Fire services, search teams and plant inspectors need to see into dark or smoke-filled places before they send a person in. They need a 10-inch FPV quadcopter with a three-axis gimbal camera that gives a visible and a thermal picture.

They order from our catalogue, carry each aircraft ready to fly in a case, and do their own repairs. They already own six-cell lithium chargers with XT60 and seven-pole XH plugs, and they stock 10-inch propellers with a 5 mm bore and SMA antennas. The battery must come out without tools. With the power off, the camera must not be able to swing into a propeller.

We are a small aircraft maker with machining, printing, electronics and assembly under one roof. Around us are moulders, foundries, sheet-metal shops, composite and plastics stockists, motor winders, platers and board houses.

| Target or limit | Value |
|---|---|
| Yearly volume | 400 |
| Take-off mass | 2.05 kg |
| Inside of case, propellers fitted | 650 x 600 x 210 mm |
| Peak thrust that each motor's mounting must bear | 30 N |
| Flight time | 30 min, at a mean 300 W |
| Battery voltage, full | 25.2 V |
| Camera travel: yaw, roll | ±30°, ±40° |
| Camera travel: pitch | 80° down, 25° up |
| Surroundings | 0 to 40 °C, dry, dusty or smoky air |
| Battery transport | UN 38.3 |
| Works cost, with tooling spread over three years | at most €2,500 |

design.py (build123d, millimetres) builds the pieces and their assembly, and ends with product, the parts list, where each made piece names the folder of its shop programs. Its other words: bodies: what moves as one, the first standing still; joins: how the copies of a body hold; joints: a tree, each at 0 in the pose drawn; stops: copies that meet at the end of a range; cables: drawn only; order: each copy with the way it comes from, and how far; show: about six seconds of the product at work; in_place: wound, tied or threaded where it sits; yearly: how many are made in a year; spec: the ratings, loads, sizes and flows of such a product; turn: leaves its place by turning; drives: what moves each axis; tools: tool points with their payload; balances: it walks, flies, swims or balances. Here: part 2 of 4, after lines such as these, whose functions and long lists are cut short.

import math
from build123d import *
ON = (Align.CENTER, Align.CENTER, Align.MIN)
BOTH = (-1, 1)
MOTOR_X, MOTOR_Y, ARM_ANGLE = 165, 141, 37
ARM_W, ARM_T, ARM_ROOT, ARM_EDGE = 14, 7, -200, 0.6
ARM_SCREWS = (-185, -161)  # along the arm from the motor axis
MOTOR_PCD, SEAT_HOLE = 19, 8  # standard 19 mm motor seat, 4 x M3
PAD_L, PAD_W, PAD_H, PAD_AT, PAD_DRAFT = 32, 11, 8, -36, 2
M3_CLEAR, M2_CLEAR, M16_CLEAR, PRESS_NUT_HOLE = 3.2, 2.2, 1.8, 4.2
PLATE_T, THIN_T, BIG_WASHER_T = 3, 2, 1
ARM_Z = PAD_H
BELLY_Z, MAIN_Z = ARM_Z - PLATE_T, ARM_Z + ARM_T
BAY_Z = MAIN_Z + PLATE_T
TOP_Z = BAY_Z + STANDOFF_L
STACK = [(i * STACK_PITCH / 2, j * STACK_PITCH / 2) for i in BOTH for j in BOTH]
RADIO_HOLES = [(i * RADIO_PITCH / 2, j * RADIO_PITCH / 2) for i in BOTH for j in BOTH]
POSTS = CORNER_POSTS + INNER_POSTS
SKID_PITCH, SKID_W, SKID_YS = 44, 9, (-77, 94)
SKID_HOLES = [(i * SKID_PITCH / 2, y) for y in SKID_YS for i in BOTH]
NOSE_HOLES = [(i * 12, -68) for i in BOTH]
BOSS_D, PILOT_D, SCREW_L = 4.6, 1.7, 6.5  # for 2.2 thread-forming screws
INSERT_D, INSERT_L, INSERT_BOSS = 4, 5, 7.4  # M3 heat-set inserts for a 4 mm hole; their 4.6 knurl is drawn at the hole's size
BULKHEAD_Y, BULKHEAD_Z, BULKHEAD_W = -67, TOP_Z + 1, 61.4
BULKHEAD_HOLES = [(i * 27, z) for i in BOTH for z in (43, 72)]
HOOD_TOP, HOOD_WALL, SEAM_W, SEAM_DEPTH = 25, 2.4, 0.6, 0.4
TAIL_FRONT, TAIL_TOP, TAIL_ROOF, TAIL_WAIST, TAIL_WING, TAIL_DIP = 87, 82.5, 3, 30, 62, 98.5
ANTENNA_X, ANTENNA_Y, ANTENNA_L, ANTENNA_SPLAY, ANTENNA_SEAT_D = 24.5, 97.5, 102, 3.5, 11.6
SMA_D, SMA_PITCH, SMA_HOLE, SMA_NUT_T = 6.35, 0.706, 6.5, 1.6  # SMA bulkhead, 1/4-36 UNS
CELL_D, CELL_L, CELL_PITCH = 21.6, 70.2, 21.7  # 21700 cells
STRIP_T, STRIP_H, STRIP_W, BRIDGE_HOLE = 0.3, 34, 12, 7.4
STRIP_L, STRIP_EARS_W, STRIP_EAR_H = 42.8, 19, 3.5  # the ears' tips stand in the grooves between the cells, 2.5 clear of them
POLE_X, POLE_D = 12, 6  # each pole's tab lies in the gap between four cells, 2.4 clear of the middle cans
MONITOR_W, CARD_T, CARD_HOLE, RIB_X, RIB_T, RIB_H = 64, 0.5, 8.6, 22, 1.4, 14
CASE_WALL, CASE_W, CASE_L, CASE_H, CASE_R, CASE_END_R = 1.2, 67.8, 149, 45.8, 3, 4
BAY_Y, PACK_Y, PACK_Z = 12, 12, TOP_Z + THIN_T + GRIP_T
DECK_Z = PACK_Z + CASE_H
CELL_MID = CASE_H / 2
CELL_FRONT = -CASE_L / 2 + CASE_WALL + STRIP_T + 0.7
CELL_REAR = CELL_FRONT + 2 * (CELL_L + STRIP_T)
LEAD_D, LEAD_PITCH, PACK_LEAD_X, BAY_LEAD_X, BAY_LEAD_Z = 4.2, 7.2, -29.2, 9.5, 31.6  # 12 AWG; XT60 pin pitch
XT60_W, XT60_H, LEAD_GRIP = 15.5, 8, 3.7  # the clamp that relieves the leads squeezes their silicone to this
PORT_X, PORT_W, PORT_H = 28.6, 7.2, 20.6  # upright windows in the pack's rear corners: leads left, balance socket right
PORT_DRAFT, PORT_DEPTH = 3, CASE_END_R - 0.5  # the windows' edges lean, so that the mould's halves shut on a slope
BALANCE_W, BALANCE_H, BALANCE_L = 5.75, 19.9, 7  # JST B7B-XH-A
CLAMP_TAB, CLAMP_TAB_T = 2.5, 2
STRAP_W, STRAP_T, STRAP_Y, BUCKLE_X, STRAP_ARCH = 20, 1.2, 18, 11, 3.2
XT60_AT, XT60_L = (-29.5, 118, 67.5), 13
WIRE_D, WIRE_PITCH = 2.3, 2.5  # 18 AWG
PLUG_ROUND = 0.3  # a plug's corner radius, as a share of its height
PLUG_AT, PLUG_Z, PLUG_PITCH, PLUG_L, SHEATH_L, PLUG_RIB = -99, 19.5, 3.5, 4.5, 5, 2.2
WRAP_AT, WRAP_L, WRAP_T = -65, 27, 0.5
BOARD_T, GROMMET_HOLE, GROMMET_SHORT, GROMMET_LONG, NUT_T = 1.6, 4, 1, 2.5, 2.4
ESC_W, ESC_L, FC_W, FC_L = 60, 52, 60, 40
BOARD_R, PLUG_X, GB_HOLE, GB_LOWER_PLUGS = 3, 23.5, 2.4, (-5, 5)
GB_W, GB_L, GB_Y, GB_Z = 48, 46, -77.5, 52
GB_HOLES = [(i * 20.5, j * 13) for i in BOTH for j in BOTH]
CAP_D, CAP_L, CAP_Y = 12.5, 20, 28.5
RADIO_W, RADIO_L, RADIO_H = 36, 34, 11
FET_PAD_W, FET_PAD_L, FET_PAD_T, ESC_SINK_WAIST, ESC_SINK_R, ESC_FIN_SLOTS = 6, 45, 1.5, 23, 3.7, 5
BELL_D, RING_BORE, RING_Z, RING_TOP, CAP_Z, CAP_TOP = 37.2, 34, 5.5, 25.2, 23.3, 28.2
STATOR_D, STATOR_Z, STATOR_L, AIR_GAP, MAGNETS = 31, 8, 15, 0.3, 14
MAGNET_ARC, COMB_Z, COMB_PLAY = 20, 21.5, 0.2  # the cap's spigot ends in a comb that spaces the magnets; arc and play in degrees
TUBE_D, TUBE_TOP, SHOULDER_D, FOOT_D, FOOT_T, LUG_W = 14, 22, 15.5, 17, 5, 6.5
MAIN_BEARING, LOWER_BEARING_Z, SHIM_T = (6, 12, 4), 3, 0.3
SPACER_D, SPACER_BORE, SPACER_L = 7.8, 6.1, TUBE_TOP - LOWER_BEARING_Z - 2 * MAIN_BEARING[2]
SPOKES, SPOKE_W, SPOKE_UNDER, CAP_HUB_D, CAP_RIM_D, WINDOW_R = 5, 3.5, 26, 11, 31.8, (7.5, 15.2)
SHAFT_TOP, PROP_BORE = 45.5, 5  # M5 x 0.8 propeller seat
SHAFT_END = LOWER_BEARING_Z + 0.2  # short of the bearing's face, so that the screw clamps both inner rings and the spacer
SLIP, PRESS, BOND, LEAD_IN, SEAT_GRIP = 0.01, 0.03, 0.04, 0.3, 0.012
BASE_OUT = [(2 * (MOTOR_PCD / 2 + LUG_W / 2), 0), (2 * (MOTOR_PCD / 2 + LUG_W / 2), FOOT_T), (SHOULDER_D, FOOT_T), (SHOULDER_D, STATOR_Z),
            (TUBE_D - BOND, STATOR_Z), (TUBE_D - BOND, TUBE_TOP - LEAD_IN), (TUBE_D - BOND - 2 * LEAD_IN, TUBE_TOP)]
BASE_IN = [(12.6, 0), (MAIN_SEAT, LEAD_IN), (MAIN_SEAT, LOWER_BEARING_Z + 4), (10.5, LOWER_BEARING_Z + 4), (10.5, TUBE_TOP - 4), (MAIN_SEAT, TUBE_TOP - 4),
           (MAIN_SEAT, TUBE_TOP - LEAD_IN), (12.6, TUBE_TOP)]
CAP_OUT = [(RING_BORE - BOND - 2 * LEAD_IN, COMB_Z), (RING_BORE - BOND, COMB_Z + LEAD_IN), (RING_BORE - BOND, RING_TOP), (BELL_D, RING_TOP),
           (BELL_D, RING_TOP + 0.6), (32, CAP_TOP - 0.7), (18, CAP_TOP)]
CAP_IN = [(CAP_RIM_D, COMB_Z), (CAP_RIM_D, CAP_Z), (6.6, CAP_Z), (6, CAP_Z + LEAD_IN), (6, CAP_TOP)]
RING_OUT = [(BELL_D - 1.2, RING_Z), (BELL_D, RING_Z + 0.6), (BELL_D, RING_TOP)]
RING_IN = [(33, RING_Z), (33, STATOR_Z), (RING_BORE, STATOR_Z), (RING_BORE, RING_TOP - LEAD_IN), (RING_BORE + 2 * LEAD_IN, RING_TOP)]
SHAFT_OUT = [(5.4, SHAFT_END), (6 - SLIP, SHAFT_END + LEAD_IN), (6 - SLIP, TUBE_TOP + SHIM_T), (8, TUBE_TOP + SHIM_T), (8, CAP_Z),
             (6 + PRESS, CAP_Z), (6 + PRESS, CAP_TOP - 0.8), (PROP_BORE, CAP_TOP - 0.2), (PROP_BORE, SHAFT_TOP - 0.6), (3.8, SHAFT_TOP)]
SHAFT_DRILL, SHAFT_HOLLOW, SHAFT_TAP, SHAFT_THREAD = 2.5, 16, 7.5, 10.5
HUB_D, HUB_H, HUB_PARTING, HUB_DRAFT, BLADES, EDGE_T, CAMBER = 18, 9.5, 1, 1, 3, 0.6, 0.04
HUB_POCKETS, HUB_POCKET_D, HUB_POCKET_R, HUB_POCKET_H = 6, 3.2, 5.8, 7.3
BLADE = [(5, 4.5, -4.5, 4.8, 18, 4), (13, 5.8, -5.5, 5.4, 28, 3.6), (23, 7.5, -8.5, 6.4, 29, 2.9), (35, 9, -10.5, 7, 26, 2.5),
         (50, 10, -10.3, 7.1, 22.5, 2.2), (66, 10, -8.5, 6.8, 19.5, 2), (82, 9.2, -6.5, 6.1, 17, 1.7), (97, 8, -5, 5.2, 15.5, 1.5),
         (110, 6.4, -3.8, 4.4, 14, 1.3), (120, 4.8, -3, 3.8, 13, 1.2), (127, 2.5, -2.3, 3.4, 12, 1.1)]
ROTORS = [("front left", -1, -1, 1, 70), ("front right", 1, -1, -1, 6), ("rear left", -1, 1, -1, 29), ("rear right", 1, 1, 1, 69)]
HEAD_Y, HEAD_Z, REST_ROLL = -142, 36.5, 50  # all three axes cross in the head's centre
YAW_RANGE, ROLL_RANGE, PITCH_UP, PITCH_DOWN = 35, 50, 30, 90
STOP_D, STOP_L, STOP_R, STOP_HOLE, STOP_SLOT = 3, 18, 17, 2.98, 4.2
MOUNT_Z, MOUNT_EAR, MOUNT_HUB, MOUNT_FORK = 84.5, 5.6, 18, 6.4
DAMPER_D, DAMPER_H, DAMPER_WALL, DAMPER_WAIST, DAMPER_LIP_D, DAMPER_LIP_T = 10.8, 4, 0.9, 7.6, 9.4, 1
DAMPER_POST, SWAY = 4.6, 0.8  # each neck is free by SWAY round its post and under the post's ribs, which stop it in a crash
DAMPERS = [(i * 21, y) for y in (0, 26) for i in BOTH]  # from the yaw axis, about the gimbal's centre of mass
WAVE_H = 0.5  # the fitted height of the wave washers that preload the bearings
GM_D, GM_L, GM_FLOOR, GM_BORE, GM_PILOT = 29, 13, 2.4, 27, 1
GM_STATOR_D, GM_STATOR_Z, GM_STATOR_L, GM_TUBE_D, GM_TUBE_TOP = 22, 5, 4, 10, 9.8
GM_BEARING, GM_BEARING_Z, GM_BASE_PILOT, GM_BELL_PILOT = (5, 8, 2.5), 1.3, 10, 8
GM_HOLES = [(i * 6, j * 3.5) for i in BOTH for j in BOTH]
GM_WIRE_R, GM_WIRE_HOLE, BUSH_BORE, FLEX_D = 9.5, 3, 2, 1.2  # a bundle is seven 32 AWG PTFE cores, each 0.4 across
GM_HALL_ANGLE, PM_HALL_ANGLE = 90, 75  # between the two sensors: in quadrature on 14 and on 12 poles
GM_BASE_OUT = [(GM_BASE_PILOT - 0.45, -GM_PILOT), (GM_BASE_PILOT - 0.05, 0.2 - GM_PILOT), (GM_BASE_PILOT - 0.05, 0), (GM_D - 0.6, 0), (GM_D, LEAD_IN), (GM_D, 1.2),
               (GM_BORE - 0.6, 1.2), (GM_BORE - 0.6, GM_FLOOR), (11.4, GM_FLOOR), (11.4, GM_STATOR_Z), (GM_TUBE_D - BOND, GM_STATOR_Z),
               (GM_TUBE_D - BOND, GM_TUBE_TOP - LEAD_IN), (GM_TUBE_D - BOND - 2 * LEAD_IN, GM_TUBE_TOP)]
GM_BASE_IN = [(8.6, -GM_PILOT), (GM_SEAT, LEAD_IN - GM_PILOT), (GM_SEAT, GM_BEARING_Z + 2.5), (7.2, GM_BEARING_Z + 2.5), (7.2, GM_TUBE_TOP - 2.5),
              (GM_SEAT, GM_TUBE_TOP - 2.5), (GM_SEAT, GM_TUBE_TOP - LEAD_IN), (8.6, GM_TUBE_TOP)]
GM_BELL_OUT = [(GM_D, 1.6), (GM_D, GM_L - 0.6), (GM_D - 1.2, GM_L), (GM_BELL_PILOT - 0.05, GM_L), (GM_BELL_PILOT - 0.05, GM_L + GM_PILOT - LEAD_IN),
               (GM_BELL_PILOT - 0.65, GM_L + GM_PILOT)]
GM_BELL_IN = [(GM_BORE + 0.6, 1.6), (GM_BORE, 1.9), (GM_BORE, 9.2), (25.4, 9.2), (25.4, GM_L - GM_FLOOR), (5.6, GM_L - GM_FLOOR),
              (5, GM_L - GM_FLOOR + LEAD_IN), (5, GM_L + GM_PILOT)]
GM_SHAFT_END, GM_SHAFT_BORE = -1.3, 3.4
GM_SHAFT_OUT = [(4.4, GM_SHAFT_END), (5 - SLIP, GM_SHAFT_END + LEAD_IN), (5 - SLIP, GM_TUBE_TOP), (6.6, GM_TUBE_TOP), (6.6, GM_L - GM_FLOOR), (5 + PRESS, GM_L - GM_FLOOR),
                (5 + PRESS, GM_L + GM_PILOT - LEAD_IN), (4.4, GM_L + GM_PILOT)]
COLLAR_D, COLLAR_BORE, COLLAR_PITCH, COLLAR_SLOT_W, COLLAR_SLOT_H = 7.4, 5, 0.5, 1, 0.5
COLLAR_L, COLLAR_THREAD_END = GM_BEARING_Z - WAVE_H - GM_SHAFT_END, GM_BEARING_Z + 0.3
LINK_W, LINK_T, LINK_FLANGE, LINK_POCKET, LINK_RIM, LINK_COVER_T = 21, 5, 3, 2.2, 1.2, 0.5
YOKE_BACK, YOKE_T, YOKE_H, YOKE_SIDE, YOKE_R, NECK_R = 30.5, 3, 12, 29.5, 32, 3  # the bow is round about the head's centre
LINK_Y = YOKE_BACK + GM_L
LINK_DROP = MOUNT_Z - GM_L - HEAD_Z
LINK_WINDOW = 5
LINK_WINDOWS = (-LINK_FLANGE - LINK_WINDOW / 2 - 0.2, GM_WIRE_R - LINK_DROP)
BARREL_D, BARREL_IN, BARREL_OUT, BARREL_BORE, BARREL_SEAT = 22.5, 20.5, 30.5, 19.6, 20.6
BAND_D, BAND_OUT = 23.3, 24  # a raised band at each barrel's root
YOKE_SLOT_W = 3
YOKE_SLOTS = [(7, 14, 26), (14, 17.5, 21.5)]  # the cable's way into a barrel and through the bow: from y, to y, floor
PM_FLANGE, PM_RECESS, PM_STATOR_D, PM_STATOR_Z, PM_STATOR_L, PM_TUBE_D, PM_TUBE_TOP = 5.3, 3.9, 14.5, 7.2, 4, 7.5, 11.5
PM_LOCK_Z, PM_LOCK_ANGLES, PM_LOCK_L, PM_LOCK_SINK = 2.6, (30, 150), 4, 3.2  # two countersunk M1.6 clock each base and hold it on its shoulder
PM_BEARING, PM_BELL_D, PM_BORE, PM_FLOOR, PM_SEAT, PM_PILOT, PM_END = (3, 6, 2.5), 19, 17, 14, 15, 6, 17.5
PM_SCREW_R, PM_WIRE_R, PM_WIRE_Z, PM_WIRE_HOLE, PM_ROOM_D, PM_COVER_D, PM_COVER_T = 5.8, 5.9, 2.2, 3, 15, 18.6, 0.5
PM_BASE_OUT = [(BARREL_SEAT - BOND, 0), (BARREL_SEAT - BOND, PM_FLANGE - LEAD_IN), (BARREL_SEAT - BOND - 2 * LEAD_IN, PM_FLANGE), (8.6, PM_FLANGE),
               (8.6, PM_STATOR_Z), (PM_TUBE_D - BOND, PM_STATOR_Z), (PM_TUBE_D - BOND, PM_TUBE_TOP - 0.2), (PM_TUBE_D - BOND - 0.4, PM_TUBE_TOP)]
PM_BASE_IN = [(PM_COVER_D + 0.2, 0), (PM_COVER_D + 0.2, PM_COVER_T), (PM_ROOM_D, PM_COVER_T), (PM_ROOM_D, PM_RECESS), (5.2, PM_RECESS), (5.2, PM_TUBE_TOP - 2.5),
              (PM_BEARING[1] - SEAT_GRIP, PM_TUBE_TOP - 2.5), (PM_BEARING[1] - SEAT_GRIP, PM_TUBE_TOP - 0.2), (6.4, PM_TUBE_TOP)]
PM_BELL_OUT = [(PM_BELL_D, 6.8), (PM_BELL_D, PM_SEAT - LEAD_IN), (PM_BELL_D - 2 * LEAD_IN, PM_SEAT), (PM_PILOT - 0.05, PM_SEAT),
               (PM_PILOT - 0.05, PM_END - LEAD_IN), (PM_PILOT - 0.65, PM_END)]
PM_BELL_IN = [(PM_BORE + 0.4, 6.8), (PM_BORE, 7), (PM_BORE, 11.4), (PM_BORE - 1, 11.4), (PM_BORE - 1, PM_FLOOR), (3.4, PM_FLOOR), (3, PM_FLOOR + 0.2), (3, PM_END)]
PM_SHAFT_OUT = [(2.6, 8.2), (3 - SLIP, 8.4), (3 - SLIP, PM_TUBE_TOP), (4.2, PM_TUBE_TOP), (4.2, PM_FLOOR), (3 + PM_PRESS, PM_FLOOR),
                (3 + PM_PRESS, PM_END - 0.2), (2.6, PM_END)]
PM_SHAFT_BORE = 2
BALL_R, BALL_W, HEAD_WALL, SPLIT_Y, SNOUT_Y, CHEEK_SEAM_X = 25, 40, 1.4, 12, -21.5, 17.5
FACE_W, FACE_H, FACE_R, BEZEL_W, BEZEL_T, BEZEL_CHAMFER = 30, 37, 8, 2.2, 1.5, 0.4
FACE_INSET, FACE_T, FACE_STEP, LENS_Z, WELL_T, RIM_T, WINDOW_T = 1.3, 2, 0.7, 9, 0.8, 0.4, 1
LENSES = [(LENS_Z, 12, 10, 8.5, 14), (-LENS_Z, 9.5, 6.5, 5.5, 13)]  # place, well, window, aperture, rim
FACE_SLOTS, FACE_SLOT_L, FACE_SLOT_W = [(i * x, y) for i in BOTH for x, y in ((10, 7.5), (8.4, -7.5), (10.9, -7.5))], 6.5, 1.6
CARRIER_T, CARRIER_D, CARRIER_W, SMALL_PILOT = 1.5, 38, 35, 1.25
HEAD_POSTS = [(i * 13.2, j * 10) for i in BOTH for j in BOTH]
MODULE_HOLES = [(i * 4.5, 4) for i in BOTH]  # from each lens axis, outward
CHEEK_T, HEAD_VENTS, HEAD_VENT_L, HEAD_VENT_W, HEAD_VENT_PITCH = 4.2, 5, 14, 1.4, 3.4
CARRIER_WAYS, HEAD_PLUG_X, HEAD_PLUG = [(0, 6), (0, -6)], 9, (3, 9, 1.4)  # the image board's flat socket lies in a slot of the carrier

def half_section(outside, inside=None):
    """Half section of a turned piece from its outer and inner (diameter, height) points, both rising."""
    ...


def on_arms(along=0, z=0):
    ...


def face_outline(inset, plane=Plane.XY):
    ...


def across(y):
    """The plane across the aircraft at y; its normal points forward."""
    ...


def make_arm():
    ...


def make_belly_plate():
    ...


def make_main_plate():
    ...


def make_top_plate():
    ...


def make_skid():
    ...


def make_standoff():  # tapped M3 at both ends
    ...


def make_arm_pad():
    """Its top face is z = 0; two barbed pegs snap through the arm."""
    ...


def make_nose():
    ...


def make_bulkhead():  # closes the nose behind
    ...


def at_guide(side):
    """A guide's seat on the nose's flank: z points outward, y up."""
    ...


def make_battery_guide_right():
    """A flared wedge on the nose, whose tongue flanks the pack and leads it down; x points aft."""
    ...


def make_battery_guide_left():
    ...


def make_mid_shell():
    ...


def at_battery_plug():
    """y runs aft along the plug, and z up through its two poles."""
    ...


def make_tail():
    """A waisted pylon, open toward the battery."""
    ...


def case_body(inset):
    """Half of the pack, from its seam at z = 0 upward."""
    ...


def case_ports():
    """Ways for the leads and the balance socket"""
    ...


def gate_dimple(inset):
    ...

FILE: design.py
def make_battery_shell():
    """Two glossy shells are glued rim to rim round the cells."""
    with BuildPart() as shell:
        add(case_body(0))
        add(case_body(CASE_WALL), mode=Mode.SUBTRACT)
        add(gate_dimple(CASE_WALL))
        add(gate_dimple(0), mode=Mode.SUBTRACT)
        extrude(case_ports(), amount=-PORT_DEPTH, mode=Mode.SUBTRACT)
        with BuildSketch(Plane.XY.offset(CELL_MID - CASE_WALL + 0.1)):  # two ribs back the monitor
            with Locations([(i * RIB_X, CELL_REAR + STRIP_T + CARD_T + BOARD_T) for i in BOTH]):
                Rectangle(RIB_T, 2.4, align=(Align.CENTER, Align.MIN))
        extrude(amount=-RIB_H, taper=0.5)
    return shell.part


def cell_link(width, height=STRIP_H, hole=0):
    """A copper link, laser-welded to the cells."""
    with BuildPart() as link:
        with BuildSketch():
            RectangleRounded(width, height, 1)
            if hole:
                Circle(hole / 2, mode=Mode.SUBTRACT)
        extrude(amount=STRIP_T)
    return link.part


def make_cell_strip():
    """Each row of cells gets its own three; the rows are then butted, and a pulsed laser welds each pair of strips at the tips of its four ears."""
    with BuildPart() as strip:
        add(cell_link(STRIP_W, STRIP_L))
        with BuildSketch():
            with GridLocations(0, STRIP_L - STRIP_EAR_H, 1, 2):
                RectangleRounded(STRIP_EARS_W, STRIP_EAR_H, 1)
        extrude(amount=STRIP_T)
    return strip.part


def make_end_strip():
    """A pole of the pack: it covers only its own two cells, and its tab points to -x."""
    tab, slant = POLE_X - CELL_PITCH, POLE_D / 2 * math.sqrt(0.5)
    root = -STRIP_W / 2 - tab + 2 * slant
    with BuildPart() as strip:
        add(cell_link(STRIP_W))
        with BuildSketch():
            with Locations((tab, 0)):
                Circle(POLE_D / 2)
            Polygon((tab - slant, -slant), (-STRIP_W / 2, -root), (0, 0), (-STRIP_W / 2, root), (tab - slant, slant), align=None)
        extrude(amount=STRIP_T)
    return strip.part


def make_lead_clamp():
    """It fills the leads' window, and its tabs are shut in between monitor and shells; the leads are pressed into its slots and bonded. z points aft."""
    with BuildPart() as clamp:
        Box(PORT_W - 0.4, PORT_H - 0.6, BALANCE_L, align=ON)
        with Locations((PORT_W / 2 - 0.2, 0)):
            Box(PORT_W / 2, PORT_H + 2 * CLAMP_TAB, CLAMP_TAB_T, align=(Align.MAX, Align.CENTER, Align.MIN))
        with BuildSketch():
            with Locations([(PORT_X + PACK_LEAD_X + LEAD_D / 2, i * LEAD_PITCH / 2) for i in BOTH]):
                SlotOverall(2 * PORT_W, LEAD_GRIP, align=(Align.MAX, Align.CENTER))
        extrude(amount=BALANCE_L, mode=Mode.SUBTRACT)
    return clamp.part


def make_cell_bridge():
    return cell_link(STRIP_W + CELL_PITCH, hole=BRIDGE_HOLE)


def make_pack_insulator():  # fish paper between the rear links and the monitor
    with BuildPart() as card:
        with BuildSketch():
            RectangleRounded(MONITOR_W + 0.6, STRIP_H + 4, 2)
        extrude(amount=CARD_T)
        with GridLocations(CELL_PITCH, 0, 2, 1):
            Hole(CARD_HOLE / 2)
    return card.part


# ================================================================ rotor drive
def motor_foot():
    """Four lugs on the 19 mm circle."""
    with BuildSketch() as s:
        Circle(FOOT_D / 2)
        for angle in (45, 135):
            SlotCenterToCenter(MOTOR_PCD, LUG_W - 0.2, rotation=angle)
        fillet([v for v in s.vertices() if abs(math.hypot(v.X, v.Y) - FOOT_D / 2) < 0.01 and min(abs(v.X), abs(v.Y)) > 0.1], 2.2)
    return s.sketch


def make_motor_base():
    with BuildPart() as base:
        revolve(half_section(BASE_OUT, BASE_IN), Axis.Z)
        extrude(motor_foot(), amount=TUBE_TOP, mode=Mode.INTERSECT)
        with PolarLocations(MOTOR_PCD / 2, 4, 45):
            Hole(3 / 2)
    return base.part


def cap_windows():
    with BuildSketch() as s:
        Circle(WINDOW_R[1])
        Circle(WINDOW_R[0], mode=Mode.SUBTRACT)
        with PolarLocations(WINDOW_R[1] / 2 + 1, SPOKES, 180 / SPOKES):
            Rectangle(WINDOW_R[1], SPOKE_W, mode=Mode.SUBTRACT)
        fillet([v for v in s.vertices() if abs(v.Y) > 0.01], 1.8)
    return s.sketch


def comb_gap():
    """The corners of the first magnet's gap, anticlockwise from the inside."""
    first, last, inner, outer = -COMB_PLAY, MAGNET_ARC + COMB_PLAY, CAP_RIM_D / 2 - 3, BELL_D / 2 + 2
    return [(r * math.cos(math.radians(angle)), r * math.sin(math.radians(angle))) for r, angle in ((inner, first), (outer, first), (outer, last), (inner, last))]


def make_motor_cap():
    with BuildPart() as cap:
        revolve(half_section(CAP_OUT, CAP_IN), Axis.Z)
        with BuildSketch():  # room for the windings, 1 mm over their end turns
            Circle(CAP_RIM_D / 2)
            Circle(CAP_HUB_D / 2, mode=Mode.SUBTRACT)
        extrude(amount=SPOKE_UNDER, mode=Mode.SUBTRACT)
        with BuildSketch():  # a gap in the spigot for each magnet
            with PolarLocations(0, MAGNETS):
                Polygon(*comb_gap(), align=None)
        extrude(amount=CAP_Z, mode=Mode.SUBTRACT)
        extrude(cap_windows(), amount=CAP_TOP, mode=Mode.SUBTRACT)
    return cap.part


def make_rotor_ring():
    with BuildPart() as ring:
        revolve(half_section(RING_OUT, RING_IN), Axis.Z)
    return ring.part


def make_bearing_spacer():
    return tube_shaft([(SPACER_D, 0), (SPACER_D, SPACER_L)], SPACER_BORE)


def make_motor_shaft():
    tip = SHAFT_END + SHAFT_HOLLOW
    with BuildPart() as shaft:
        revolve(half_section(SHAFT_OUT), Axis.Z)
        hollow = [(3, SHAFT_END), (3, SHAFT_END + SHAFT_TAP), (SHAFT_DRILL, SHAFT_END + SHAFT_TAP), (SHAFT_DRILL, tip - 0.45), (0.01, tip)]
        revolve(half_section(hollow), Axis.Z, mode=Mode.SUBTRACT)
    return shaft.part


def camber_line(row, hand, u):
    """The point of a blade section's mean line at u, from 0 at the trailing edge to 1 at the leading edge."""
    r, lead, trail, z, angle, _ = row
    y = trail + u * (lead - trail)
    return Vector(r, hand * y, z + y * math.tan(math.radians(angle)) + CAMBER * (lead - trail) * 4 * u * (1 - u))


def blade_section(row, hand):
    steps = (0, 0.2, 0.4, 0.6, 0.75, 0.88, 1)
    half = [Vector(0, 0, EDGE_T / 2 + (row[5] - EDGE_T) / 2 * max(math.sin(math.pi * u ** 1.5), 0) ** 0.8) for u in steps]
    upper, lower = ([camber_line(row, hand, u) + h * i for u, h in zip(steps, half)] for i in (1, -1))
    return Face(Wire([Edge.make_spline(upper, parameters=list(steps)), Edge.make_line(upper[-1], lower[-1]),
                      Edge.make_spline(lower[::-1], parameters=[1 - u for u in steps[::-1]]), Edge.make_line(lower[0], upper[0])]))


def propeller(hand):
    lean = HUB_H * math.tan(math.radians(HUB_DRAFT))
    with BuildPart() as blade:
        loft([blade_section(row, hand) for row in BLADE])
    with BuildPart() as prop:
        revolve(half_section([(HUB_D - 0.6, 0), (HUB_D, HUB_PARTING), (HUB_D - 2 * lean, HUB_H - 0.6), (HUB_D - 1.5, HUB_H)]), Axis.Z)
        with PolarLocations(0, BLADES):
            add(blade.part)
        with PolarLocations(HUB_POCKET_R, HUB_POCKETS):
            Cone(HUB_POCKET_D / 2, HUB_POCKET_D / 2 - 0.2, HUB_POCKET_H, align=ON, mode=Mode.SUBTRACT)
        Hole(PROP_BORE / 2 + 0.025)
    return prop.part


def make_propeller_ccw():
    return propeller(1)


def make_propeller_cw():
    return propeller(-1)


# ================================================================ gimbal
def make_gimbal_mount():
    """Its front forks hook onto their dampers; the rear holes then swing up over their posts, and keep it there."""
    (x, front), (_, rear) = DAMPERS[1], DAMPERS[3]
    sweep = YAW_RANGE - math.degrees((STOP_SLOT - STOP_D) / 2 / STOP_R)
    with BuildPart() as mount:
        with BuildSketch() as outline:
            with Locations((0, (front + rear) / 2)):
                RectangleRounded(2 * (x + MOUNT_EAR), rear - front + 2 * MOUNT_EAR, MOUNT_EAR)
            Circle(MOUNT_HUB / 2)
            fillet([v for v in outline.vertices() if abs(v.X) < MOUNT_HUB / 2 and v.Y < front], 3)
            with Locations(DAMPERS[:2]):
                Rectangle(MOUNT_FORK, 2 * MOUNT_EAR, align=(Align.CENTER, Align.MAX), mode=Mode.SUBTRACT)
            SlotArc(Edge.make_circle(STOP_R, start_angle=90 - sweep, end_angle=90 + sweep), STOP_SLOT, mode=Mode.SUBTRACT)
        extrude(amount=THIN_T)
        Hole(GM_BASE_PILOT / 2)
        with Locations(DAMPERS):
            Hole(DAMPER_WAIST / 2)
        with Locations(GM_HOLES):
            Hole(M16_CLEAR / 2)
        with Locations((0, GM_WIRE_R)):
            Hole(3.2 / 2)
    return mount.part


def damper_core():
    """The hollow of a damper, run out at both ends."""
    with BuildPart() as core:
        with BuildSketch(Plane.XZ):
            with Locations((0, -DAMPER_H / 2)):
                SlotOverall(DAMPER_D - 2 * DAMPER_WALL, DAMPER_H - 2 * DAMPER_WALL)
                Rectangle(DAMPER_POST + 2 * SWAY, 4 * DAMPER_H, align=(Align.CENTER, Align.MIN))
                Rectangle(DAMPER_POST - 0.2, DAMPER_H, align=(Align.CENTER, Align.MAX))
            split(bisect_by=Plane.YZ)
        revolve(axis=Axis.Z)
    return core.part


def make_damper():
    """The mount rests on the ball, whose foot stands on the post's washer; z = 0 is the mount's underside."""
    shoulder, top = DAMPER_WAIST + 1.2, THIN_T + DAMPER_LIP_T
    neck = [(shoulder, -DAMPER_WALL), (shoulder, 0), (DAMPER_WAIST, 0), (DAMPER_WAIST, THIN_T), (DAMPER_LIP_D, THIN_T), (DAMPER_LIP_D, THIN_T + 0.4), (DAMPER_WAIST, top)]
    with BuildPart() as damper:
        with BuildSketch(Plane.XZ):
            with Locations((0, -DAMPER_H / 2)):
                SlotOverall(DAMPER_D, DAMPER_H)
            split(bisect_by=Plane.YZ)
        revolve(axis=Axis.Z)
        revolve(half_section(neck), Axis.Z)
        add(damper_core(), mode=Mode.SUBTRACT)
    return damper.part


def make_gimbal_base():
    with BuildPart() as base:
        revolve(half_section(GM_BASE_OUT, GM_BASE_IN), Axis.Z)
        with Locations(GM_HOLES):
            Hole(1.6 / 2)
        with Locations((0, -GM_WIRE_R)):
            Hole(GM_WIRE_HOLE / 2)
    return base.part


def make_gimbal_bell():
    with BuildPart() as bell:
        revolve(half_section(GM_BELL_OUT, GM_BELL_IN), Axis.Z)
        with Locations([(x, y, GM_L) for x, y in GM_HOLES]):
            Hole(1.6 / 2, GM_FLOOR)
    return bell.part


def tube_shaft(outside, bore):
    with BuildPart() as shaft:
        revolve(half_section(outside, [(bore, outside[0][1]), (bore, outside[-1][1])]), Axis.Z)
    return shaft.part


def make_gimbal_shaft():
    return tube_shaft(GM_SHAFT_OUT, GM_SHAFT_BORE)

def make_collar():
    with BuildPart() as collar:
        Cylinder(COLLAR_D / 2, COLLAR_L, align=ON)
        Hole(COLLAR_BORE / 2)
        Box(COLLAR_D + 1, COLLAR_SLOT_W, COLLAR_SLOT_H, align=ON, mode=Mode.SUBTRACT)
    return collar.part


def link_back_view(inset=0.0, top=0.0, plane=Plane.XY):
    """The yaw arm's upright leg, round about the roll axis."""
    with BuildSketch(plane) as s:
        with Locations((0, -LINK_DROP)):
            Circle(LINK_W / 2 - inset)
            Rectangle(LINK_W - 2 * inset, LINK_DROP - top, align=(Align.CENTER, Align.MIN))
        if inset:
            fillet(s.vertices().group_by(Axis.Y)[-1], 2.2)
    return s.sketch


def make_yaw_arm():  # its origin is the middle of the yaw bell's face
    back = LINK_Y + LINK_T
    with BuildPart() as arm:
        with BuildSketch():
            Circle(LINK_W / 2)
            Rectangle(LINK_W, back, align=(Align.CENTER, Align.MIN))
        extrude(amount=-LINK_FLANGE)
        Hole(GM_BELL_PILOT / 2)
        with Locations(GM_HOLES):
            Hole(M16_CLEAR / 2)
        with Locations((0, STOP_R)):
            Hole(STOP_HOLE / 2)
        extrude(link_back_view(plane=across(back)), amount=LINK_T)
        extrude(link_back_view(LINK_RIM, LINK_RIM, across(back)), amount=LINK_POCKET, mode=Mode.SUBTRACT)
        with BuildSketch(across(back)):
            with Locations((0, -LINK_DROP)):
                Circle(GM_BASE_PILOT / 2)
                with Locations(GM_HOLES):
                    Circle(M16_CLEAR / 2)
            with Locations([(0, z) for z in LINK_WINDOWS]):
                Circle(LINK_WINDOW / 2)
        extrude(amount=LINK_T, mode=Mode.SUBTRACT)
    return arm.part


def make_arm_cover():  # self-adhesive film
    with BuildPart() as cover:
        extrude(link_back_view(), amount=LINK_COVER_T)
    return cover.part


def yoke_plan():
    """The bow round the head, with a block for a barrel at each end."""
    with BuildSketch() as s:
        for inset, mode in ((0, Mode.ADD), (YOKE_T, Mode.SUBTRACT)):
            with BuildSketch(mode=mode):
                Circle(YOKE_R - inset)
                Rectangle(2 * YOKE_SIDE, YOKE_BACK - inset, align=(Align.CENTER, Align.MIN), mode=Mode.INTERSECT)
        with Locations((0, BARREL_D / 2)), GridLocations(BARREL_IN + BARREL_OUT, 0, 2, 1):
            Rectangle(BARREL_OUT - BARREL_IN, (BARREL_D + BAND_D) / 2 + 1, align=(Align.CENTER, Align.MAX))
        fillet([v for v in s.vertices() if abs(math.hypot(v.X, v.Y) - YOKE_R + YOKE_T) < 0.01 and abs(v.Y - BARREL_D / 2) < 0.01], NECK_R + 0.1)
    return s.sketch


def yoke_side_view(d):
    with BuildSketch(Plane.YZ) as s:
        Circle(d / 2)
        Rectangle(YOKE_BACK, YOKE_H, align=(Align.MIN, Align.CENTER))
        fillet([v for v in s.vertices() if 0 < v.X < d / 2], NECK_R + 0.1)
    return s.sketch


def at_barrel(side, inward=0):
    """A barrel's end, z pointing at the head."""
    return Location((side * (BARREL_OUT - inward), 0, 0), (0, -side * 90, 0))


def at_locks(d):
    """The places of a pitch base's screws on the diameter d, z pointing outward."""
    return [Rot(0, 0, angle) * Pos(d / 2, 0, PM_LOCK_Z) * Rot(0, 90, 0) for angle in PM_LOCK_ANGLES]


def make_yoke():
    with BuildPart() as yoke:
        extrude(yoke_side_view(BARREL_D), amount=BARREL_OUT, both=True)
        extrude(yoke_side_view(BAND_D), amount=BAND_OUT, both=True)
        extrude(yoke_plan(), amount=BAND_D, both=True, mode=Mode.INTERSECT)
        bore = [(BARREL_BORE, 0), (BARREL_BORE, BARREL_OUT - PM_FLANGE), (BARREL_SEAT, BARREL_OUT - PM_FLANGE), (BARREL_SEAT, BARREL_OUT - 0.2), (BARREL_SEAT + 0.4, BARREL_OUT)]
        for i in BOTH:
            revolve(half_section(bore).rotate(Axis.Y, i * 90), Axis.X, mode=Mode.SUBTRACT)
            for start, end, floor in YOKE_SLOTS:
                with BuildSketch(Plane.YZ.offset(i * floor)):
                    with Locations(((start + end) / 2, 0)):
                        SlotCenterToCenter(end - start, YOKE_SLOT_W)
                extrude(amount=i * (BARREL_OUT - floor), mode=Mode.SUBTRACT)
            with Locations([at_barrel(i) * place for place in at_locks(BARREL_D)]):
                CounterSinkHole(M16_CLEAR / 2, PM_LOCK_SINK / 2, 2, 90)
        with BuildSketch(across(YOKE_BACK)):
            Circle(GM_BELL_PILOT / 2)
            with Locations(GM_HOLES):
                Circle(M16_CLEAR / 2)
        extrude(amount=YOKE_T, mode=Mode.SUBTRACT)
    return yoke.part


def make_pitch_base():
    with BuildPart() as base:
        revolve(half_section(PM_BASE_OUT, PM_BASE_IN), Axis.Z)
        with Locations((0, PM_WIRE_R)):  # cable ways
            Hole(PM_WIRE_HOLE / 2)
        with Locations(Location((0, 0, PM_WIRE_Z), (-90, 0, 0))):
            Cylinder(PM_WIRE_HOLE / 2, BARREL_SEAT, align=ON, mode=Mode.SUBTRACT)
        with Locations(at_locks(BARREL_SEAT)):  # tapped M1.6
            Hole(1.6 / 2, PM_LOCK_L)
    return base.part


def make_pitch_bell():
    with BuildPart() as bell:
        revolve(half_section(PM_BELL_OUT, PM_BELL_IN), Axis.Z)
        with Locations((0, 0, PM_SEAT)), PolarLocations(PM_SCREW_R, 3, 90):
            Hole(M16_CLEAR / 2, PM_SEAT - PM_FLOOR)
    return bell.part


def make_pitch_shaft():
    return tube_shaft(PM_SHAFT_OUT, PM_SHAFT_BORE)


def make_pitch_cover():  # self-adhesive film
    with BuildPart() as cover:
        Cylinder(PM_COVER_D / 2, PM_COVER_T, align=ON)
    return cover.part


def head_ball(inset, front, rear):
    """The head's ball between two planes, with its flat cheeks."""
    with BuildPart() as ball:
        Sphere(BALL_R - inset, rotation=(0, 90, 0))
        with Locations((0, (front + rear) / 2, 0)):
            Box(BALL_W - 2 * inset, rear - front, 2 * BALL_R + 2, mode=Mode.INTERSECT)
    return ball.part


def cheek_seams():
    with BuildPart() as seams:
        with Locations([(i * CHEEK_SEAM_X, 0, 0) for i in BOTH]):
            Torus(math.sqrt(BALL_R ** 2 - CHEEK_SEAM_X ** 2), SEAM_DEPTH, rotation=(0, 90, 0))
    return seams.part


def at_bell(side, inward=0):
    """As at_barrel; the idle bell lies further in, which leaves room for its wave washer."""
    return at_barrel(side, inward + WAVE_H * (side > 0))


def make_camera_housing():
    with BuildPart() as housing:
        add(head_ball(0, SNOUT_Y, SPLIT_Y))
        add(cheek_seams(), mode=Mode.SUBTRACT)
        loft([face_outline(0, across(SNOUT_Y)), face_outline(-1.6, across(-9))])
        add(head_ball(HEAD_WALL, SNOUT_Y + 4, SPLIT_Y + 1), mode=Mode.SUBTRACT)
        extrude(face_outline(BEZEL_W, across(-5)), amount=BALL_R, mode=Mode.SUBTRACT)
        extrude(face_outline(FACE_INSET - 0.25, across(SNOUT_Y + FACE_T)), amount=FACE_T, mode=Mode.SUBTRACT)
        # posts for the carrier, and a well for the bell in each cheek
        with BuildSketch(across(SPLIT_Y)):
            with Locations(HEAD_POSTS):
                Circle(2)
        extrude(amount=SPLIT_Y)
        for i in BOTH:
            with Locations(at_bell(i, PM_SEAT + CHEEK_T)):
                Cylinder(BARREL_D / 2, PM_SEAT + CHEEK_T - (BARREL_OUT - BALL_W / 2) - 0.5, align=(Align.CENTER, Align.CENTER, Align.MAX))
            with Locations(at_bell(i)):
                Cylinder(BARREL_BORE / 2, PM_SEAT, align=ON, mode=Mode.SUBTRACT)
                Cylinder(PM_PILOT / 2 + 0.05, PM_SEAT + CHEEK_T, align=ON, mode=Mode.SUBTRACT)
                with PolarLocations(PM_SCREW_R, 3, 90):
                    Cylinder(SMALL_PILOT / 2, PM_SEAT + CHEEK_T, align=ON, mode=Mode.SUBTRACT)
        with BuildSketch(across(SPLIT_Y)):
            with Locations(HEAD_POSTS):
                Circle(SMALL_PILOT / 2)
        extrude(amount=6, mode=Mode.SUBTRACT)
    return housing.part


def make_camera_back():
    seat = SPLIT_Y + CARRIER_T
    with BuildPart() as back:
        add(head_ball(0, SPLIT_Y, BALL_R + 1))
        add(head_ball(HEAD_WALL, SPLIT_Y - 1, BALL_R), mode=Mode.SUBTRACT)
        with BuildSketch(across(seat)):
            with Locations(HEAD_POSTS):
                Circle(2.7)
        extrude(amount=-8)
        add(head_ball(0, SPLIT_Y, BALL_R + 1), mode=Mode.INTERSECT)
        add(cheek_seams(), mode=Mode.SUBTRACT)
        for d, y in ((M16_CLEAR, seat), (3.4, seat + 1.5)):
            with BuildSketch(across(y)):
                with Locations(HEAD_POSTS):
                    Circle(d / 2)
            extrude(amount=-10, mode=Mode.SUBTRACT)
        with BuildSketch(across(seat)):  # vents over the image board
            with GridLocations(0, HEAD_VENT_PITCH, 1, HEAD_VENTS):
                SlotOverall(HEAD_VENT_L, HEAD_VENT_W)
        extrude(amount=-BALL_R, mode=Mode.SUBTRACT)
    return back.part


def module_screws():
    return [(x, i * (LENS_Z + z)) for i in BOTH for x, z in MODULE_HOLES]


def make_camera_carrier():
    with BuildPart() as carrier:
        with BuildSketch():
            Circle(CARRIER_D / 2)
            Rectangle(CARRIER_W, CARRIER_D + 2, mode=Mode.INTERSECT)
            with Locations((HEAD_PLUG_X, 0)):
                SlotCenterToCenter(HEAD_PLUG[1], HEAD_PLUG[0] + 1, rotation=90, mode=Mode.SUBTRACT)
        extrude(amount=CARRIER_T)
        with Locations(HEAD_POSTS + module_screws()):
            Hole(M16_CLEAR / 2)
        with Locations(CARRIER_WAYS):
            Hole(4 / 2)
    return carrier.part


def make_face_plate():
    top = FACE_T + FACE_STEP
    with BuildPart() as plate:
        extrude(face_outline(FACE_INSET), amount=FACE_T)
        extrude(face_outline(BEZEL_W + 0.05), amount=top)
        for y, well, window, aperture, rim in LENSES:
            with Locations((0, y, top)):
                CounterBoreHole(aperture / 2, window / 2 + 0.05, WELL_T + WINDOW_T)
                Hole(well / 2, WELL_T)
                Hole(rim / 2, RIM_T)
        with BuildSketch(Plane.XY.offset(top)):
            with Locations(FACE_SLOTS):
                SlotOverall(FACE_SLOT_L, FACE_SLOT_W, rotation=90)
        extrude(amount=-WELL_T, mode=Mode.SUBTRACT)
    return plate.part


def make_bezel():
    with BuildPart() as bezel:
        extrude(face_outline(0), amount=BEZEL_T)
        extrude(face_outline(BEZEL_W), amount=BEZEL_T, mode=Mode.SUBTRACT)
        chamfer(bezel.faces().sort_by(Axis.Z)[-1].edges(), BEZEL_CHAMFER)
    return bezel.part


# ================================================================ circuit boards
def bare_board(width, length, holes, hole_d):
    with BuildPart() as board:
        with BuildSketch():
            RectangleRounded(width, length, BOARD_R)
        extrude(amount=BOARD_T)
        with Locations(holes):
            Hole(hole_d / 2)
    return board.part


def make_speed_controller():
    return bare_board(ESC_W, ESC_L, STACK, GROMMET_HOLE)


def make_flight_controller():
    return bare_board(FC_W, FC_L, STACK, GROMMET_HOLE)


def make_gimbal_board():
    return bare_board(GB_W, GB_L, GB_HOLES, GB_HOLE)


# ================================================================ bought parts
def ring(outside, bore, length, z=0.0):
    with BuildPart() as part:
        revolve(half_section([(outside, z), (outside, z + length)], [(bore, z), (bore, z + length)]), Axis.Z)
    return part.part


def screw(d, length, head_d, head_h, point=0.0):
    """Button and pan heads; a thread-forming screw has a point."""
    tip = [(0.2 * d, -length), (d, point - length)] if point else [(0.77 * d, -length), (d, 0.12 * d - length)]
    with BuildPart() as part:
        revolve(half_section([*tip, (d, 0), (head_d, 0), (head_d, 0.25 * head_h), (0.8 * head_d, 0.7 * head_h), (0.5 * head_d, head_h)]), Axis.Z)
        with BuildSketch(Plane.XY.offset(head_h)):
            if d < 3:
                for angle in (0, 90):
                    Rectangle(0.45 * head_d, 0.12 * head_d, rotation=angle)
            else:
                RegularPolygon(1, 6, major_radius=False)
        extrude(amount=-0.6 * head_h, mode=Mode.SUBTRACT)
    return part.part


def make_barrel_screw():
    """ISO 7046 M1.6; z = 0 is the mouth of its countersink."""
    rim = (3 - PM_LOCK_SINK) / 2
    top = rim + 0.25
    with BuildPart() as part:
        revolve(half_section([(1.2, top - PM_LOCK_L), (1.6, top - PM_LOCK_L + 0.2), (1.6, rim - 0.7), (3, rim), (3, top)]), Axis.Z)
        with BuildSketch(Plane.XY.offset(top)):
            for angle in (0, 90):
                Rectangle(1.5, 0.4, rotation=angle)
        extrude(amount=-0.6, mode=Mode.SUBTRACT)
    return part.part


def make_yaw_screw():
    """ISO 4762 M1.6 x 5; the side of its head is the roll stop."""
    with BuildPart() as part:
        revolve(half_section([(1.2, -5), (1.6, -4.8), (1.6, 0), (3, 0), (3, 1.5), (2.8, 1.6)]), Axis.Z)
        with BuildSketch(Plane.XY.offset(1.6)):
            RegularPolygon(1.5 / 2, 6, major_radius=False)
        extrude(amount=-0.7, mode=Mode.SUBTRACT)
    return part.part


def button_screw(length):
    return screw(3, length, 5.7, 1.65)


def nut(d, flats, height):
    with BuildPart() as part:
        with BuildSketch():
            RegularPolygon(flats / 2, 6, major_radius=False)
        extrude(amount=height)
        Hole(d / 2)
    return part.part


def make_propeller_nut():  # DIN 6926 M5
    with BuildPart() as part:
        add(nut(PROP_BORE, 8, 5.4))
        revolve(half_section([(11.8, 0), (11.8, 1), (7.5, 1.8), (7.5, 5.4), (6.4, 7.1)], [(PROP_BORE, 0), (PROP_BORE, 7.1)]), Axis.Z)
    return part.part


def make_stop_pin():
    with BuildPart() as pin:
        Cylinder(STOP_D / 2, STOP_L, align=ON)
        chamfer(pin.edges().filter_by(GeomType.CIRCLE), LEAD_IN)
    return pin.part


def make_press_nut():
    with BuildPart() as part:
        revolve(half_section([(PRESS_NUT_HOLE, -0.9), (PRESS_NUT_HOLE, 0), (6.3, 0), (6.3, 1.5)], [(3, -0.9), (3, 1.5)]), Axis.Z)
    return part.part


def bearing_rings(bore, outside, width):
    """Inner ring, and outer ring with its sunk shields."""
    race, land, sunk = bore + 0.32 * (outside - bore), outside - 0.3 * (outside - bore), 0.15
    with BuildPart() as outer:
        inside = [(land, 0), (land, sunk), (race + 0.06, sunk), (race + 0.06, width - sunk), (land, width - sunk), (land, width)]
        revolve(half_section([(outside, 0), (outside, width)], inside), Axis.Z)
    return ring(race, bore, width), outer.part


def stator(outside, bore, length, slots, overhang, lead_out=False):
    """The lamination stack and its winding."""
    back, shoe = bore / 2 + 0.07 * outside, 0.465 * outside
    coil_w = 2 * (back + 0.2) * math.tan(math.pi / slots) - 0.3
    with BuildPart() as core:
        with BuildSketch():
            Circle(outside / 2)
            Circle(shoe, mode=Mode.SUBTRACT)
            with PolarLocations(outside / 2, slots, 180 / slots):
                Rectangle(outside / 4, 0.05 * outside, mode=Mode.SUBTRACT)
            with PolarLocations((back + shoe) / 2, slots):
                Rectangle(shoe - back + 0.4, coil_w / 2)
            Circle(back)
            Circle(bore / 2, mode=Mode.SUBTRACT)
        extrude(amount=length)
    with BuildPart() as coil:
        with BuildSketch(Plane.YZ.offset(back + 0.2)):
            with Locations((0, length / 2)):
                RectangleRounded(coil_w, length + 2 * overhang, 0.7 * overhang)
                Rectangle(coil_w / 2, length, mode=Mode.SUBTRACT)
        extrude(amount=math.sqrt(shoe ** 2 - coil_w ** 2 / 4) - back - 0.3)
    with BuildPart() as winding:
        with PolarLocations(0, slots):
            add(coil.part)
        add(ring(2 * back + 1.6, 2 * back + 0.6, overhang / 2, -0.8 * overhang))
        if lead_out:
            with Locations((-12.5, 0, -overhang + 0.3)):
                Box(4, 3 * WIRE_PITCH, 5, align=(Align.CENTER, Align.CENTER, Align.MAX))
    return core.part, winding.part


def make_magnet():
    inside = STATOR_D + 2 * AIR_GAP
    with BuildPart() as magnet:
        revolve(half_section([(RING_BORE - BOND, 0), (RING_BORE - BOND, STATOR_L)], [(inside, 0), (inside, STATOR_L)]), Axis.Z, MAGNET_ARC)
    return magnet.part


def hall_board(outside, bore, thickness, sensor, angle):
    with BuildPart() as board:
        add(ring(outside, bore, thickness))
        with Locations((0, 0, thickness)), PolarLocations(outside / 2 - 1.2, 2, 0, 2 * angle):
            Box(1.4, 1.4, sensor, align=ON)
    return board.part


def make_grommet():
    top = BOARD_T + GROMMET_LONG
    with BuildPart() as grommet:
        outside = [(6, -GROMMET_SHORT), (6, 0), (GROMMET_HOLE, 0), (GROMMET_HOLE, BOARD_T), (6, BOARD_T), (6, top)]
        revolve(half_section(outside, [(3.05, -GROMMET_SHORT), (3.05, top)]), Axis.Z)
    return grommet.part


def make_radio():
    with BuildPart() as radio:
        with BuildSketch():
            RectangleRounded(RADIO_W, RADIO_L, 2)
        extrude(amount=RADIO_H)
        with Locations((0, 0, RADIO_H)), GridLocations(3, 0, 11, 1):
            Box(1.8, RADIO_L, 6, mode=Mode.SUBTRACT)
        with Locations(RADIO_HOLES):
            Hole(2 / 2, 4.5)
    return radio.part


def make_capacitor():
    with BuildPart() as can:
        Cylinder(CAP_D / 2, CAP_L, align=ON)
        fillet(can.edges().filter_by(GeomType.CIRCLE), 0.8)
    return can.part


def make_antenna():
    with BuildPart() as antenna:
        revolve(half_section([(11.2, 0), (11.2, 11), (10.4, 11.4), (10.4, 12), (11.2, 12.4), (10.4, 24), (6, ANTENNA_L)]), Axis.Z)
        fillet(antenna.edges().group_by(Axis.Z)[-1], 2.4)
        Cylinder(4.9, SMA_NUT_T + 0.2, align=ON, mode=Mode.SUBTRACT)
        Cylinder(SMA_D / 2, 8.5, align=ON, mode=Mode.SUBTRACT)
    return antenna.part


def make_antenna_socket():
    with BuildPart() as socket:
        with BuildSketch():
            RegularPolygon(4, 6, major_radius=False, rotation=30)
        extrude(amount=-1.8)
        Box(6, 6, 6.5, align=(Align.CENTER, Align.CENTER, Align.MAX))
        Cylinder(SMA_D / 2, TAIL_ROOF + 7.5, align=ON)
    return socket.part


def plug_block(length, width, height, start, poles, pitch, wire):
    """Part of a plug along x, with a way for each wire."""
    with BuildPart() as block:
        with BuildSketch(Plane.YZ.offset(start)):
            RectangleRounded(width, height, PLUG_ROUND * height)
            with GridLocations(pitch, 0, poles, 1):
                Circle(wire / 2, mode=Mode.SUBTRACT)
        extrude(amount=length)
    return block.part


def make_motor_plug():
    """The mated pair, with its seam and a grip groove in each half."""
    width, height = 11.5, 5.6
    with BuildPart() as plug:
        add(plug_block(2 * PLUG_L, width, height, -PLUG_L, 3, PLUG_PITCH, WIRE_D))
        for x in (-PLUG_RIB, 0, PLUG_RIB):
            with BuildSketch(Plane.YZ.offset(x)):
                Rectangle(width + 1, height + 1)
                RectangleRounded(width - 2 * SEAM_DEPTH, height - 2 * SEAM_DEPTH, 0.3 * height - SEAM_DEPTH, mode=Mode.SUBTRACT)
            extrude(amount=SEAM_W / 2, both=True, mode=Mode.SUBTRACT)
    return plug.part


def make_wire_wrap():
    top, w = ARM_T + WIRE_D + 0.2, 1.5 * WIRE_PITCH + 0.2
    with BuildPart() as wrap:
        with BuildSketch(Plane.YZ):
            inside = Polygon((-ARM_W / 2, 0), (ARM_W / 2, 0), (ARM_W / 2, ARM_T), (w, top), (-w, top), (-ARM_W / 2, ARM_T), align=None)
            offset(amount=WRAP_T)
            add(inside, mode=Mode.SUBTRACT)
        extrude(amount=WRAP_L / 2, both=True)
    return wrap.part


def make_cell():
    with BuildPart() as cell:
        revolve(half_section([(CELL_D - 1, 0), (CELL_D, 0.5), (CELL_D, CELL_L - 1), (CELL_D - 1, CELL_L - 0.5), (10, CELL_L - 0.5), (10, CELL_L)]), Axis.Z)
    return cell.part


def make_cell_monitor():
    """z points aft."""
    with BuildPart() as monitor:
        Box(MONITOR_W, STRIP_H, BOARD_T, align=ON)
        with Locations((PORT_X, 0, BOARD_T)):
            Box(BALANCE_W, BALANCE_H, BALANCE_L, align=ON)
            with Locations((0, 0, 2)):
                Box(BALANCE_W - 1.6, BALANCE_H - 1.6, BALANCE_L, align=ON, mode=Mode.SUBTRACT)
    return monitor.part


def make_strap():
    top = DECK_Z + STRAP_T
    with BuildPart() as strap:
        with BuildSketch(Plane.XZ) as loop:
            with Locations((0, (TOP_Z + DECK_Z) / 2)):
                Rectangle(CASE_W, DECK_Z - TOP_Z)
            inside = fillet(loop.vertices().group_by(Axis.Y)[-1], CASE_R)
            offset(amount=STRAP_T)
            add(inside, mode=Mode.SUBTRACT)
            with BuildLine():  # the end that is turned back through the buckle
                under = Spline((BUCKLE_X + 1.5, top - STRAP_T), (BUCKLE_X - 7, top + STRAP_ARCH - 0.6), (-7, top + STRAP_ARCH), (-20, top + 1.6), (-28, top - STRAP_T))
                over = Spline((BUCKLE_X + 2, top), (BUCKLE_X - 7, top + STRAP_ARCH + 0.7), (-7, top + STRAP_ARCH + STRAP_T), (-20, top + 2.8), (-30.5, top - 0.3))
                Line(under @ 0, over @ 0)
                Line(under @ 1, over @ 1)
            make_face()
        extrude(amount=STRAP_W / 2, both=True)
    return strap.part


def make_buckle():
    with BuildPart() as buckle:
        with BuildSketch():
            RectangleRounded(13, STRAP_W + 4, 2)
            Rectangle(9.6, STRAP_W + 0.6, mode=Mode.SUBTRACT)
        extrude(amount=1.4)
    return buckle.part


def camera_module(side, length):
    """z points forward from the carrier, y away from the pitch axis."""
    with BuildPart() as module:
        Box(side, side, length, align=ON)
        Cylinder(6, SPLIT_Y - SNOUT_Y - FACE_T - 0.5, align=ON)
        with Locations(MODULE_HOLES):
            Hole(1.6 / 2, 3.5)
    return module.part


def make_image_board():
    with BuildPart() as board:
        Box(21, 16, 2.4, align=ON)
        Box(12, 12, 3.6, align=ON)
        with Locations((HEAD_PLUG_X, 0)):
            Box(*HEAD_PLUG, align=(Align.CENTER, Align.CENTER, Align.MAX))
    return board.part


# ================================================================ places
OVER = Rot(180, 0, 0)
SEATS = on_arms(0, MAIN_Z)
BELLS = [Location((side * MOTOR_X, end * MOTOR_Y, MAIN_Z), (0, 0, angle)) for _, side, end, _, angle in ROTORS]
PACK = Pos(0, PACK_Y, PACK_Z)
FORWARD, AFT = Rot(90, 0, 0), Rot(-90, 0, 0)
HEAD = Location((0, HEAD_Y, HEAD_Z), (0, REST_ROLL, 0))
LINK = Pos(0, HEAD_Y, MOUNT_Z - GM_L)
GM_FIXED = [Pos(0, HEAD_Y, MOUNT_Z) * OVER, Pos(0, HEAD_Y + LINK_Y, HEAD_Z) * FORWARD * Rot(0, 0, 180)]
GM_TURNING = [GM_FIXED[0], HEAD * Pos(0, YOKE_BACK + GM_L, 0) * FORWARD]
BARRELS = [HEAD * at_barrel(i) for i in BOTH]
PITCH_BELLS = [HEAD * at_bell(i) for i in BOTH]
BARREL_LOCKS = [barrel * place for barrel in BARRELS for place in at_locks(BARREL_D)]
BARREL_WAYS = [*[place * Pos(0, PM_ROOM_D / 2 + 1, PM_WIRE_Z) * AFT for place in BARRELS], BARRELS[0] * Pos(0, PM_WIRE_R, PM_RECESS)]
XT60 = at_battery_plug() * Rot(0, 0, 90) * FORWARD
PLUGS = on_arms(PLUG_AT, PLUG_Z)

if __name__ == "__main__":
    arm, pad, standoff, skid = make_arm(), make_arm_pad(), make_standoff(), make_skid()
    base, cap, rotor_ring, shaft, magnet = make_motor_base(), make_motor_cap(), make_rotor_ring(), make_motor_shaft(), make_magnet()
    props, spacer = {1: make_propeller_ccw(), -1: make_propeller_cw()}, make_bearing_spacer()
    core, winding = stator(STATOR_D, TUBE_D, STATOR_L, 12, 2, lead_out=True)
    gm_core, gm_winding = stator(GM_STATOR_D, GM_TUBE_D, GM_STATOR_L, 12, 1)
    pm_core, pm_winding = stator(PM_STATOR_D, PM_TUBE_D, PM_STATOR_L, 9, 0.8)
    (inner, outer), (gm_inner, gm_outer), (pm_inner, pm_outer) = (bearing_rings(*b) for b in (MAIN_BEARING, GM_BEARING, PM_BEARING))
    bearing_zs, gm_bearing_zs = (LOWER_BEARING_Z, TUBE_TOP - MAIN_BEARING[2]), (GM_BEARING_Z, GM_TUBE_TOP - GM_BEARING[2])
    gm_base, gm_bell, gm_shaft, collar, damper = make_gimbal_base(), make_gimbal_bell(), make_gimbal_shaft(), make_collar(), make_damper()
    pm_base, pm_bell, pm_shaft, pm_cover = make_pitch_base(), make_pitch_bell(), make_pitch_shaft(), make_pitch_cover()
    gm_magnets, gm_hall = ring(GM_BORE - BOND, GM_STATOR_D + 0.5, 4.4, 4.8), hall_board(25.5, 12, 0.8, 0.6, GM_HALL_ANGLE)
    m3 = {length: button_screw(length) for length in (6, 8, 10, 12, 16, 18)}
    m16 = {length: screw(1.6, length, 3.2, 1.3) for length in (4, 5)}
    tapping = {length: screw(1.6, length, 3, 1.33, 1.28) for length in (5, 8)}
    m2, cover_screw, barrel_screw, yaw_screw = screw(2, 8, 4, 1.6), screw(2.2, SCREW_L, 4.2, 1.83, 1.76), make_barrel_screw(), make_yaw_screw()
    press_nut, insert, washer, shim = make_press_nut(), ring(INSERT_D, 3, INSERT_L, -INSERT_L), ring(7, 3.2, 0.5), ring(8, 6.05, SHIM_T)
    stack_nut, prop_nut, sma_nut = nut(3, 5.5, NUT_T), make_propeller_nut(), nut(SMA_D, 8, SMA_NUT_T)
    big_washer, cell_ring, wave_washer = ring(9, 3.2, BIG_WASHER_T), ring(20, 11, 0.3), ring(6.6, 5.1, WAVE_H)
    pilot_bush, window_bush = ring(GM_BELL_PILOT, 6, LINK_FLANGE - GM_PILOT), ring(LINK_WINDOW, 4, LINK_T - LINK_POCKET)
    base_bush, barrel_bush = ring(GM_WIRE_HOLE, BUSH_BORE, GM_FLOOR), ring(PM_WIRE_HOLE, BUSH_BORE, PM_FLANGE - PM_RECESS)
    grommet, antenna, socket, wrap, cell = make_grommet(), make_antenna(), make_antenna_socket(), make_wire_wrap(), make_cell()
    strip, end_strip, bridge, battery_shell = make_cell_strip(), make_end_strip(), make_cell_bridge(), make_battery_shell()
    plug, sheath = make_motor_plug(), plug_block(SHEATH_L, 11, 5.2, PLUG_L, 3, PLUG_PITCH, WIRE_D)
    xt60, xt60_sheath = plug_block(16, XT60_W, XT60_H, -8, 2, LEAD_PITCH, LEAD_D), plug_block(XT60_L - 8, 15, 7.6, 8, 2, LEAD_PITCH, LEAD_D)
    fet_pad = Box(FET_PAD_W, FET_PAD_L, FET_PAD_T, align=ON)
    ends = (Rot(0, 0, 0), Rot(0, 0, 180))
    cells = [PACK * Pos(i * CELL_PITCH, CELL_FRONT + k * (CELL_L + 2 * STRIP_T) + (CELL_L if i else 0), CELL_MID + j * CELL_PITCH / 2) * (FORWARD if i else AFT)
             for j in BOTH for k in (0, 1) for i in (-1, 0, 1)]
    pack_front, pack_rear = PACK * Pos(0, CELL_FRONT, CELL_MID) * FORWARD, PACK * Pos(0, CELL_REAR, CELL_MID) * AFT
    face, carrier = HEAD * Pos(0, SNOUT_Y + FACE_T, 0) * FORWARD, HEAD * Pos(0, SPLIT_Y + CARRIER_T, 0) * FORWARD
    damper_places = [Pos(x, HEAD_Y + y, MOUNT_Z) for x, y in DAMPERS]
    assembly = Compound(children=[
        Pos(0, 0, MAIN_Z) * make_main_plate(),  # Main plate-1
        Pos(0, 0, BELLY_Z) * make_belly_plate(),  # Belly plate-1
        Pos(0, 0, TOP_Z) * make_top_plate(),  # Top plate-1
        *[place * arm for place in on_arms(0, ARM_Z)],  # Arm
        *[place * pad for place in on_arms(PAD_AT, ARM_Z)],  # Arm pad
        *[place * OVER * m3[16] for x in ARM_SCREWS for place in on_arms(x, BELLY_Z - BIG_WASHER_T)],  # Arm screw
        *[place * OVER * big_washer for x in ARM_SCREWS for place in on_arms(x, BELLY_Z)],  # Arm washer
        *[place * press_nut for x in ARM_SCREWS for place in on_arms(x, BAY_Z)],  # Press nut
        *[Pos(x, y, BAY_Z) * standoff for x, y in POSTS],  # Standoff
        *[Pos(x, y, MAIN_Z) * OVER * m3[8] for x, y in POSTS + NOSE_HOLES],  # Floor screw
        *[Pos(x, y, TOP_Z + THIN_T) * m3[8] for x, y in POSTS],  # Top screw
        *[Pos(0, y, MAIN_Z - THIN_T) * skid for y in SKID_YS],  # Skid
        *[Pos(x, y, MAIN_Z - THIN_T) * OVER * m3[10] for x, y in SKID_HOLES],  # Skid screw
        *[Pos(x, y, BAY_Z) * OVER * insert for x, y in SKID_HOLES + NOSE_HOLES],  # Insert
        make_nose(),  # Nose-1
        make_mid_shell(),  # Mid shell-1
        make_tail(),  # Tail-1

        Pos(0, BULKHEAD_Y + THIN_T, 0) * FORWARD * make_bulkhead(),  # Bulkhead-1
        *[Pos(x, BULKHEAD_Y + THIN_T, z) * AFT * cover_screw for x, z in BULKHEAD_HOLES],  # Bulkhead screw
        at_guide(-1) * make_battery_guide_left(),  # Battery guide left-1
        at_guide(1) * make_battery_guide_right(),  # Battery guide right-1
        *[seat * base for seat in SEATS],  # Motor base
        *[seat * Rot(0, 0, 45 + 90 * k) * Pos(MOTOR_PCD / 2, 0, -ARM_T) * OVER * m3[12] for seat in SEATS for k in range(4)],  # Motor screw
        *[seat * Pos(0, 0, STATOR_Z) * core for seat in SEATS],  # Motor stator
        *[seat * Pos(0, 0, STATOR_Z) * winding for seat in SEATS],  # Motor winding
        *[seat * Pos(0, 0, z) * outer for seat in SEATS for z in bearing_zs],  # Motor bearing outer
        *[bell * Pos(0, 0, z) * inner for bell in BELLS for z in bearing_zs],  # Motor bearing inner
        *[bell * Pos(0, 0, LOWER_BEARING_Z + MAIN_BEARING[2]) * spacer for bell in BELLS],  # Bearing spacer
        *[bell * shaft for bell in BELLS],  # Motor shaft
        *[bell * cap for bell in BELLS],  # Motor cap
        *[bell * rotor_ring for bell in BELLS],  # Rotor ring
        *[bell * Location((0, 0, STATOR_Z), (0, 0, 360 * k / MAGNETS)) * magnet for bell in BELLS for k in range(MAGNETS)],  # Magnet
        *[bell * Pos(0, 0, TUBE_TOP) * shim for bell in BELLS],  # Shim
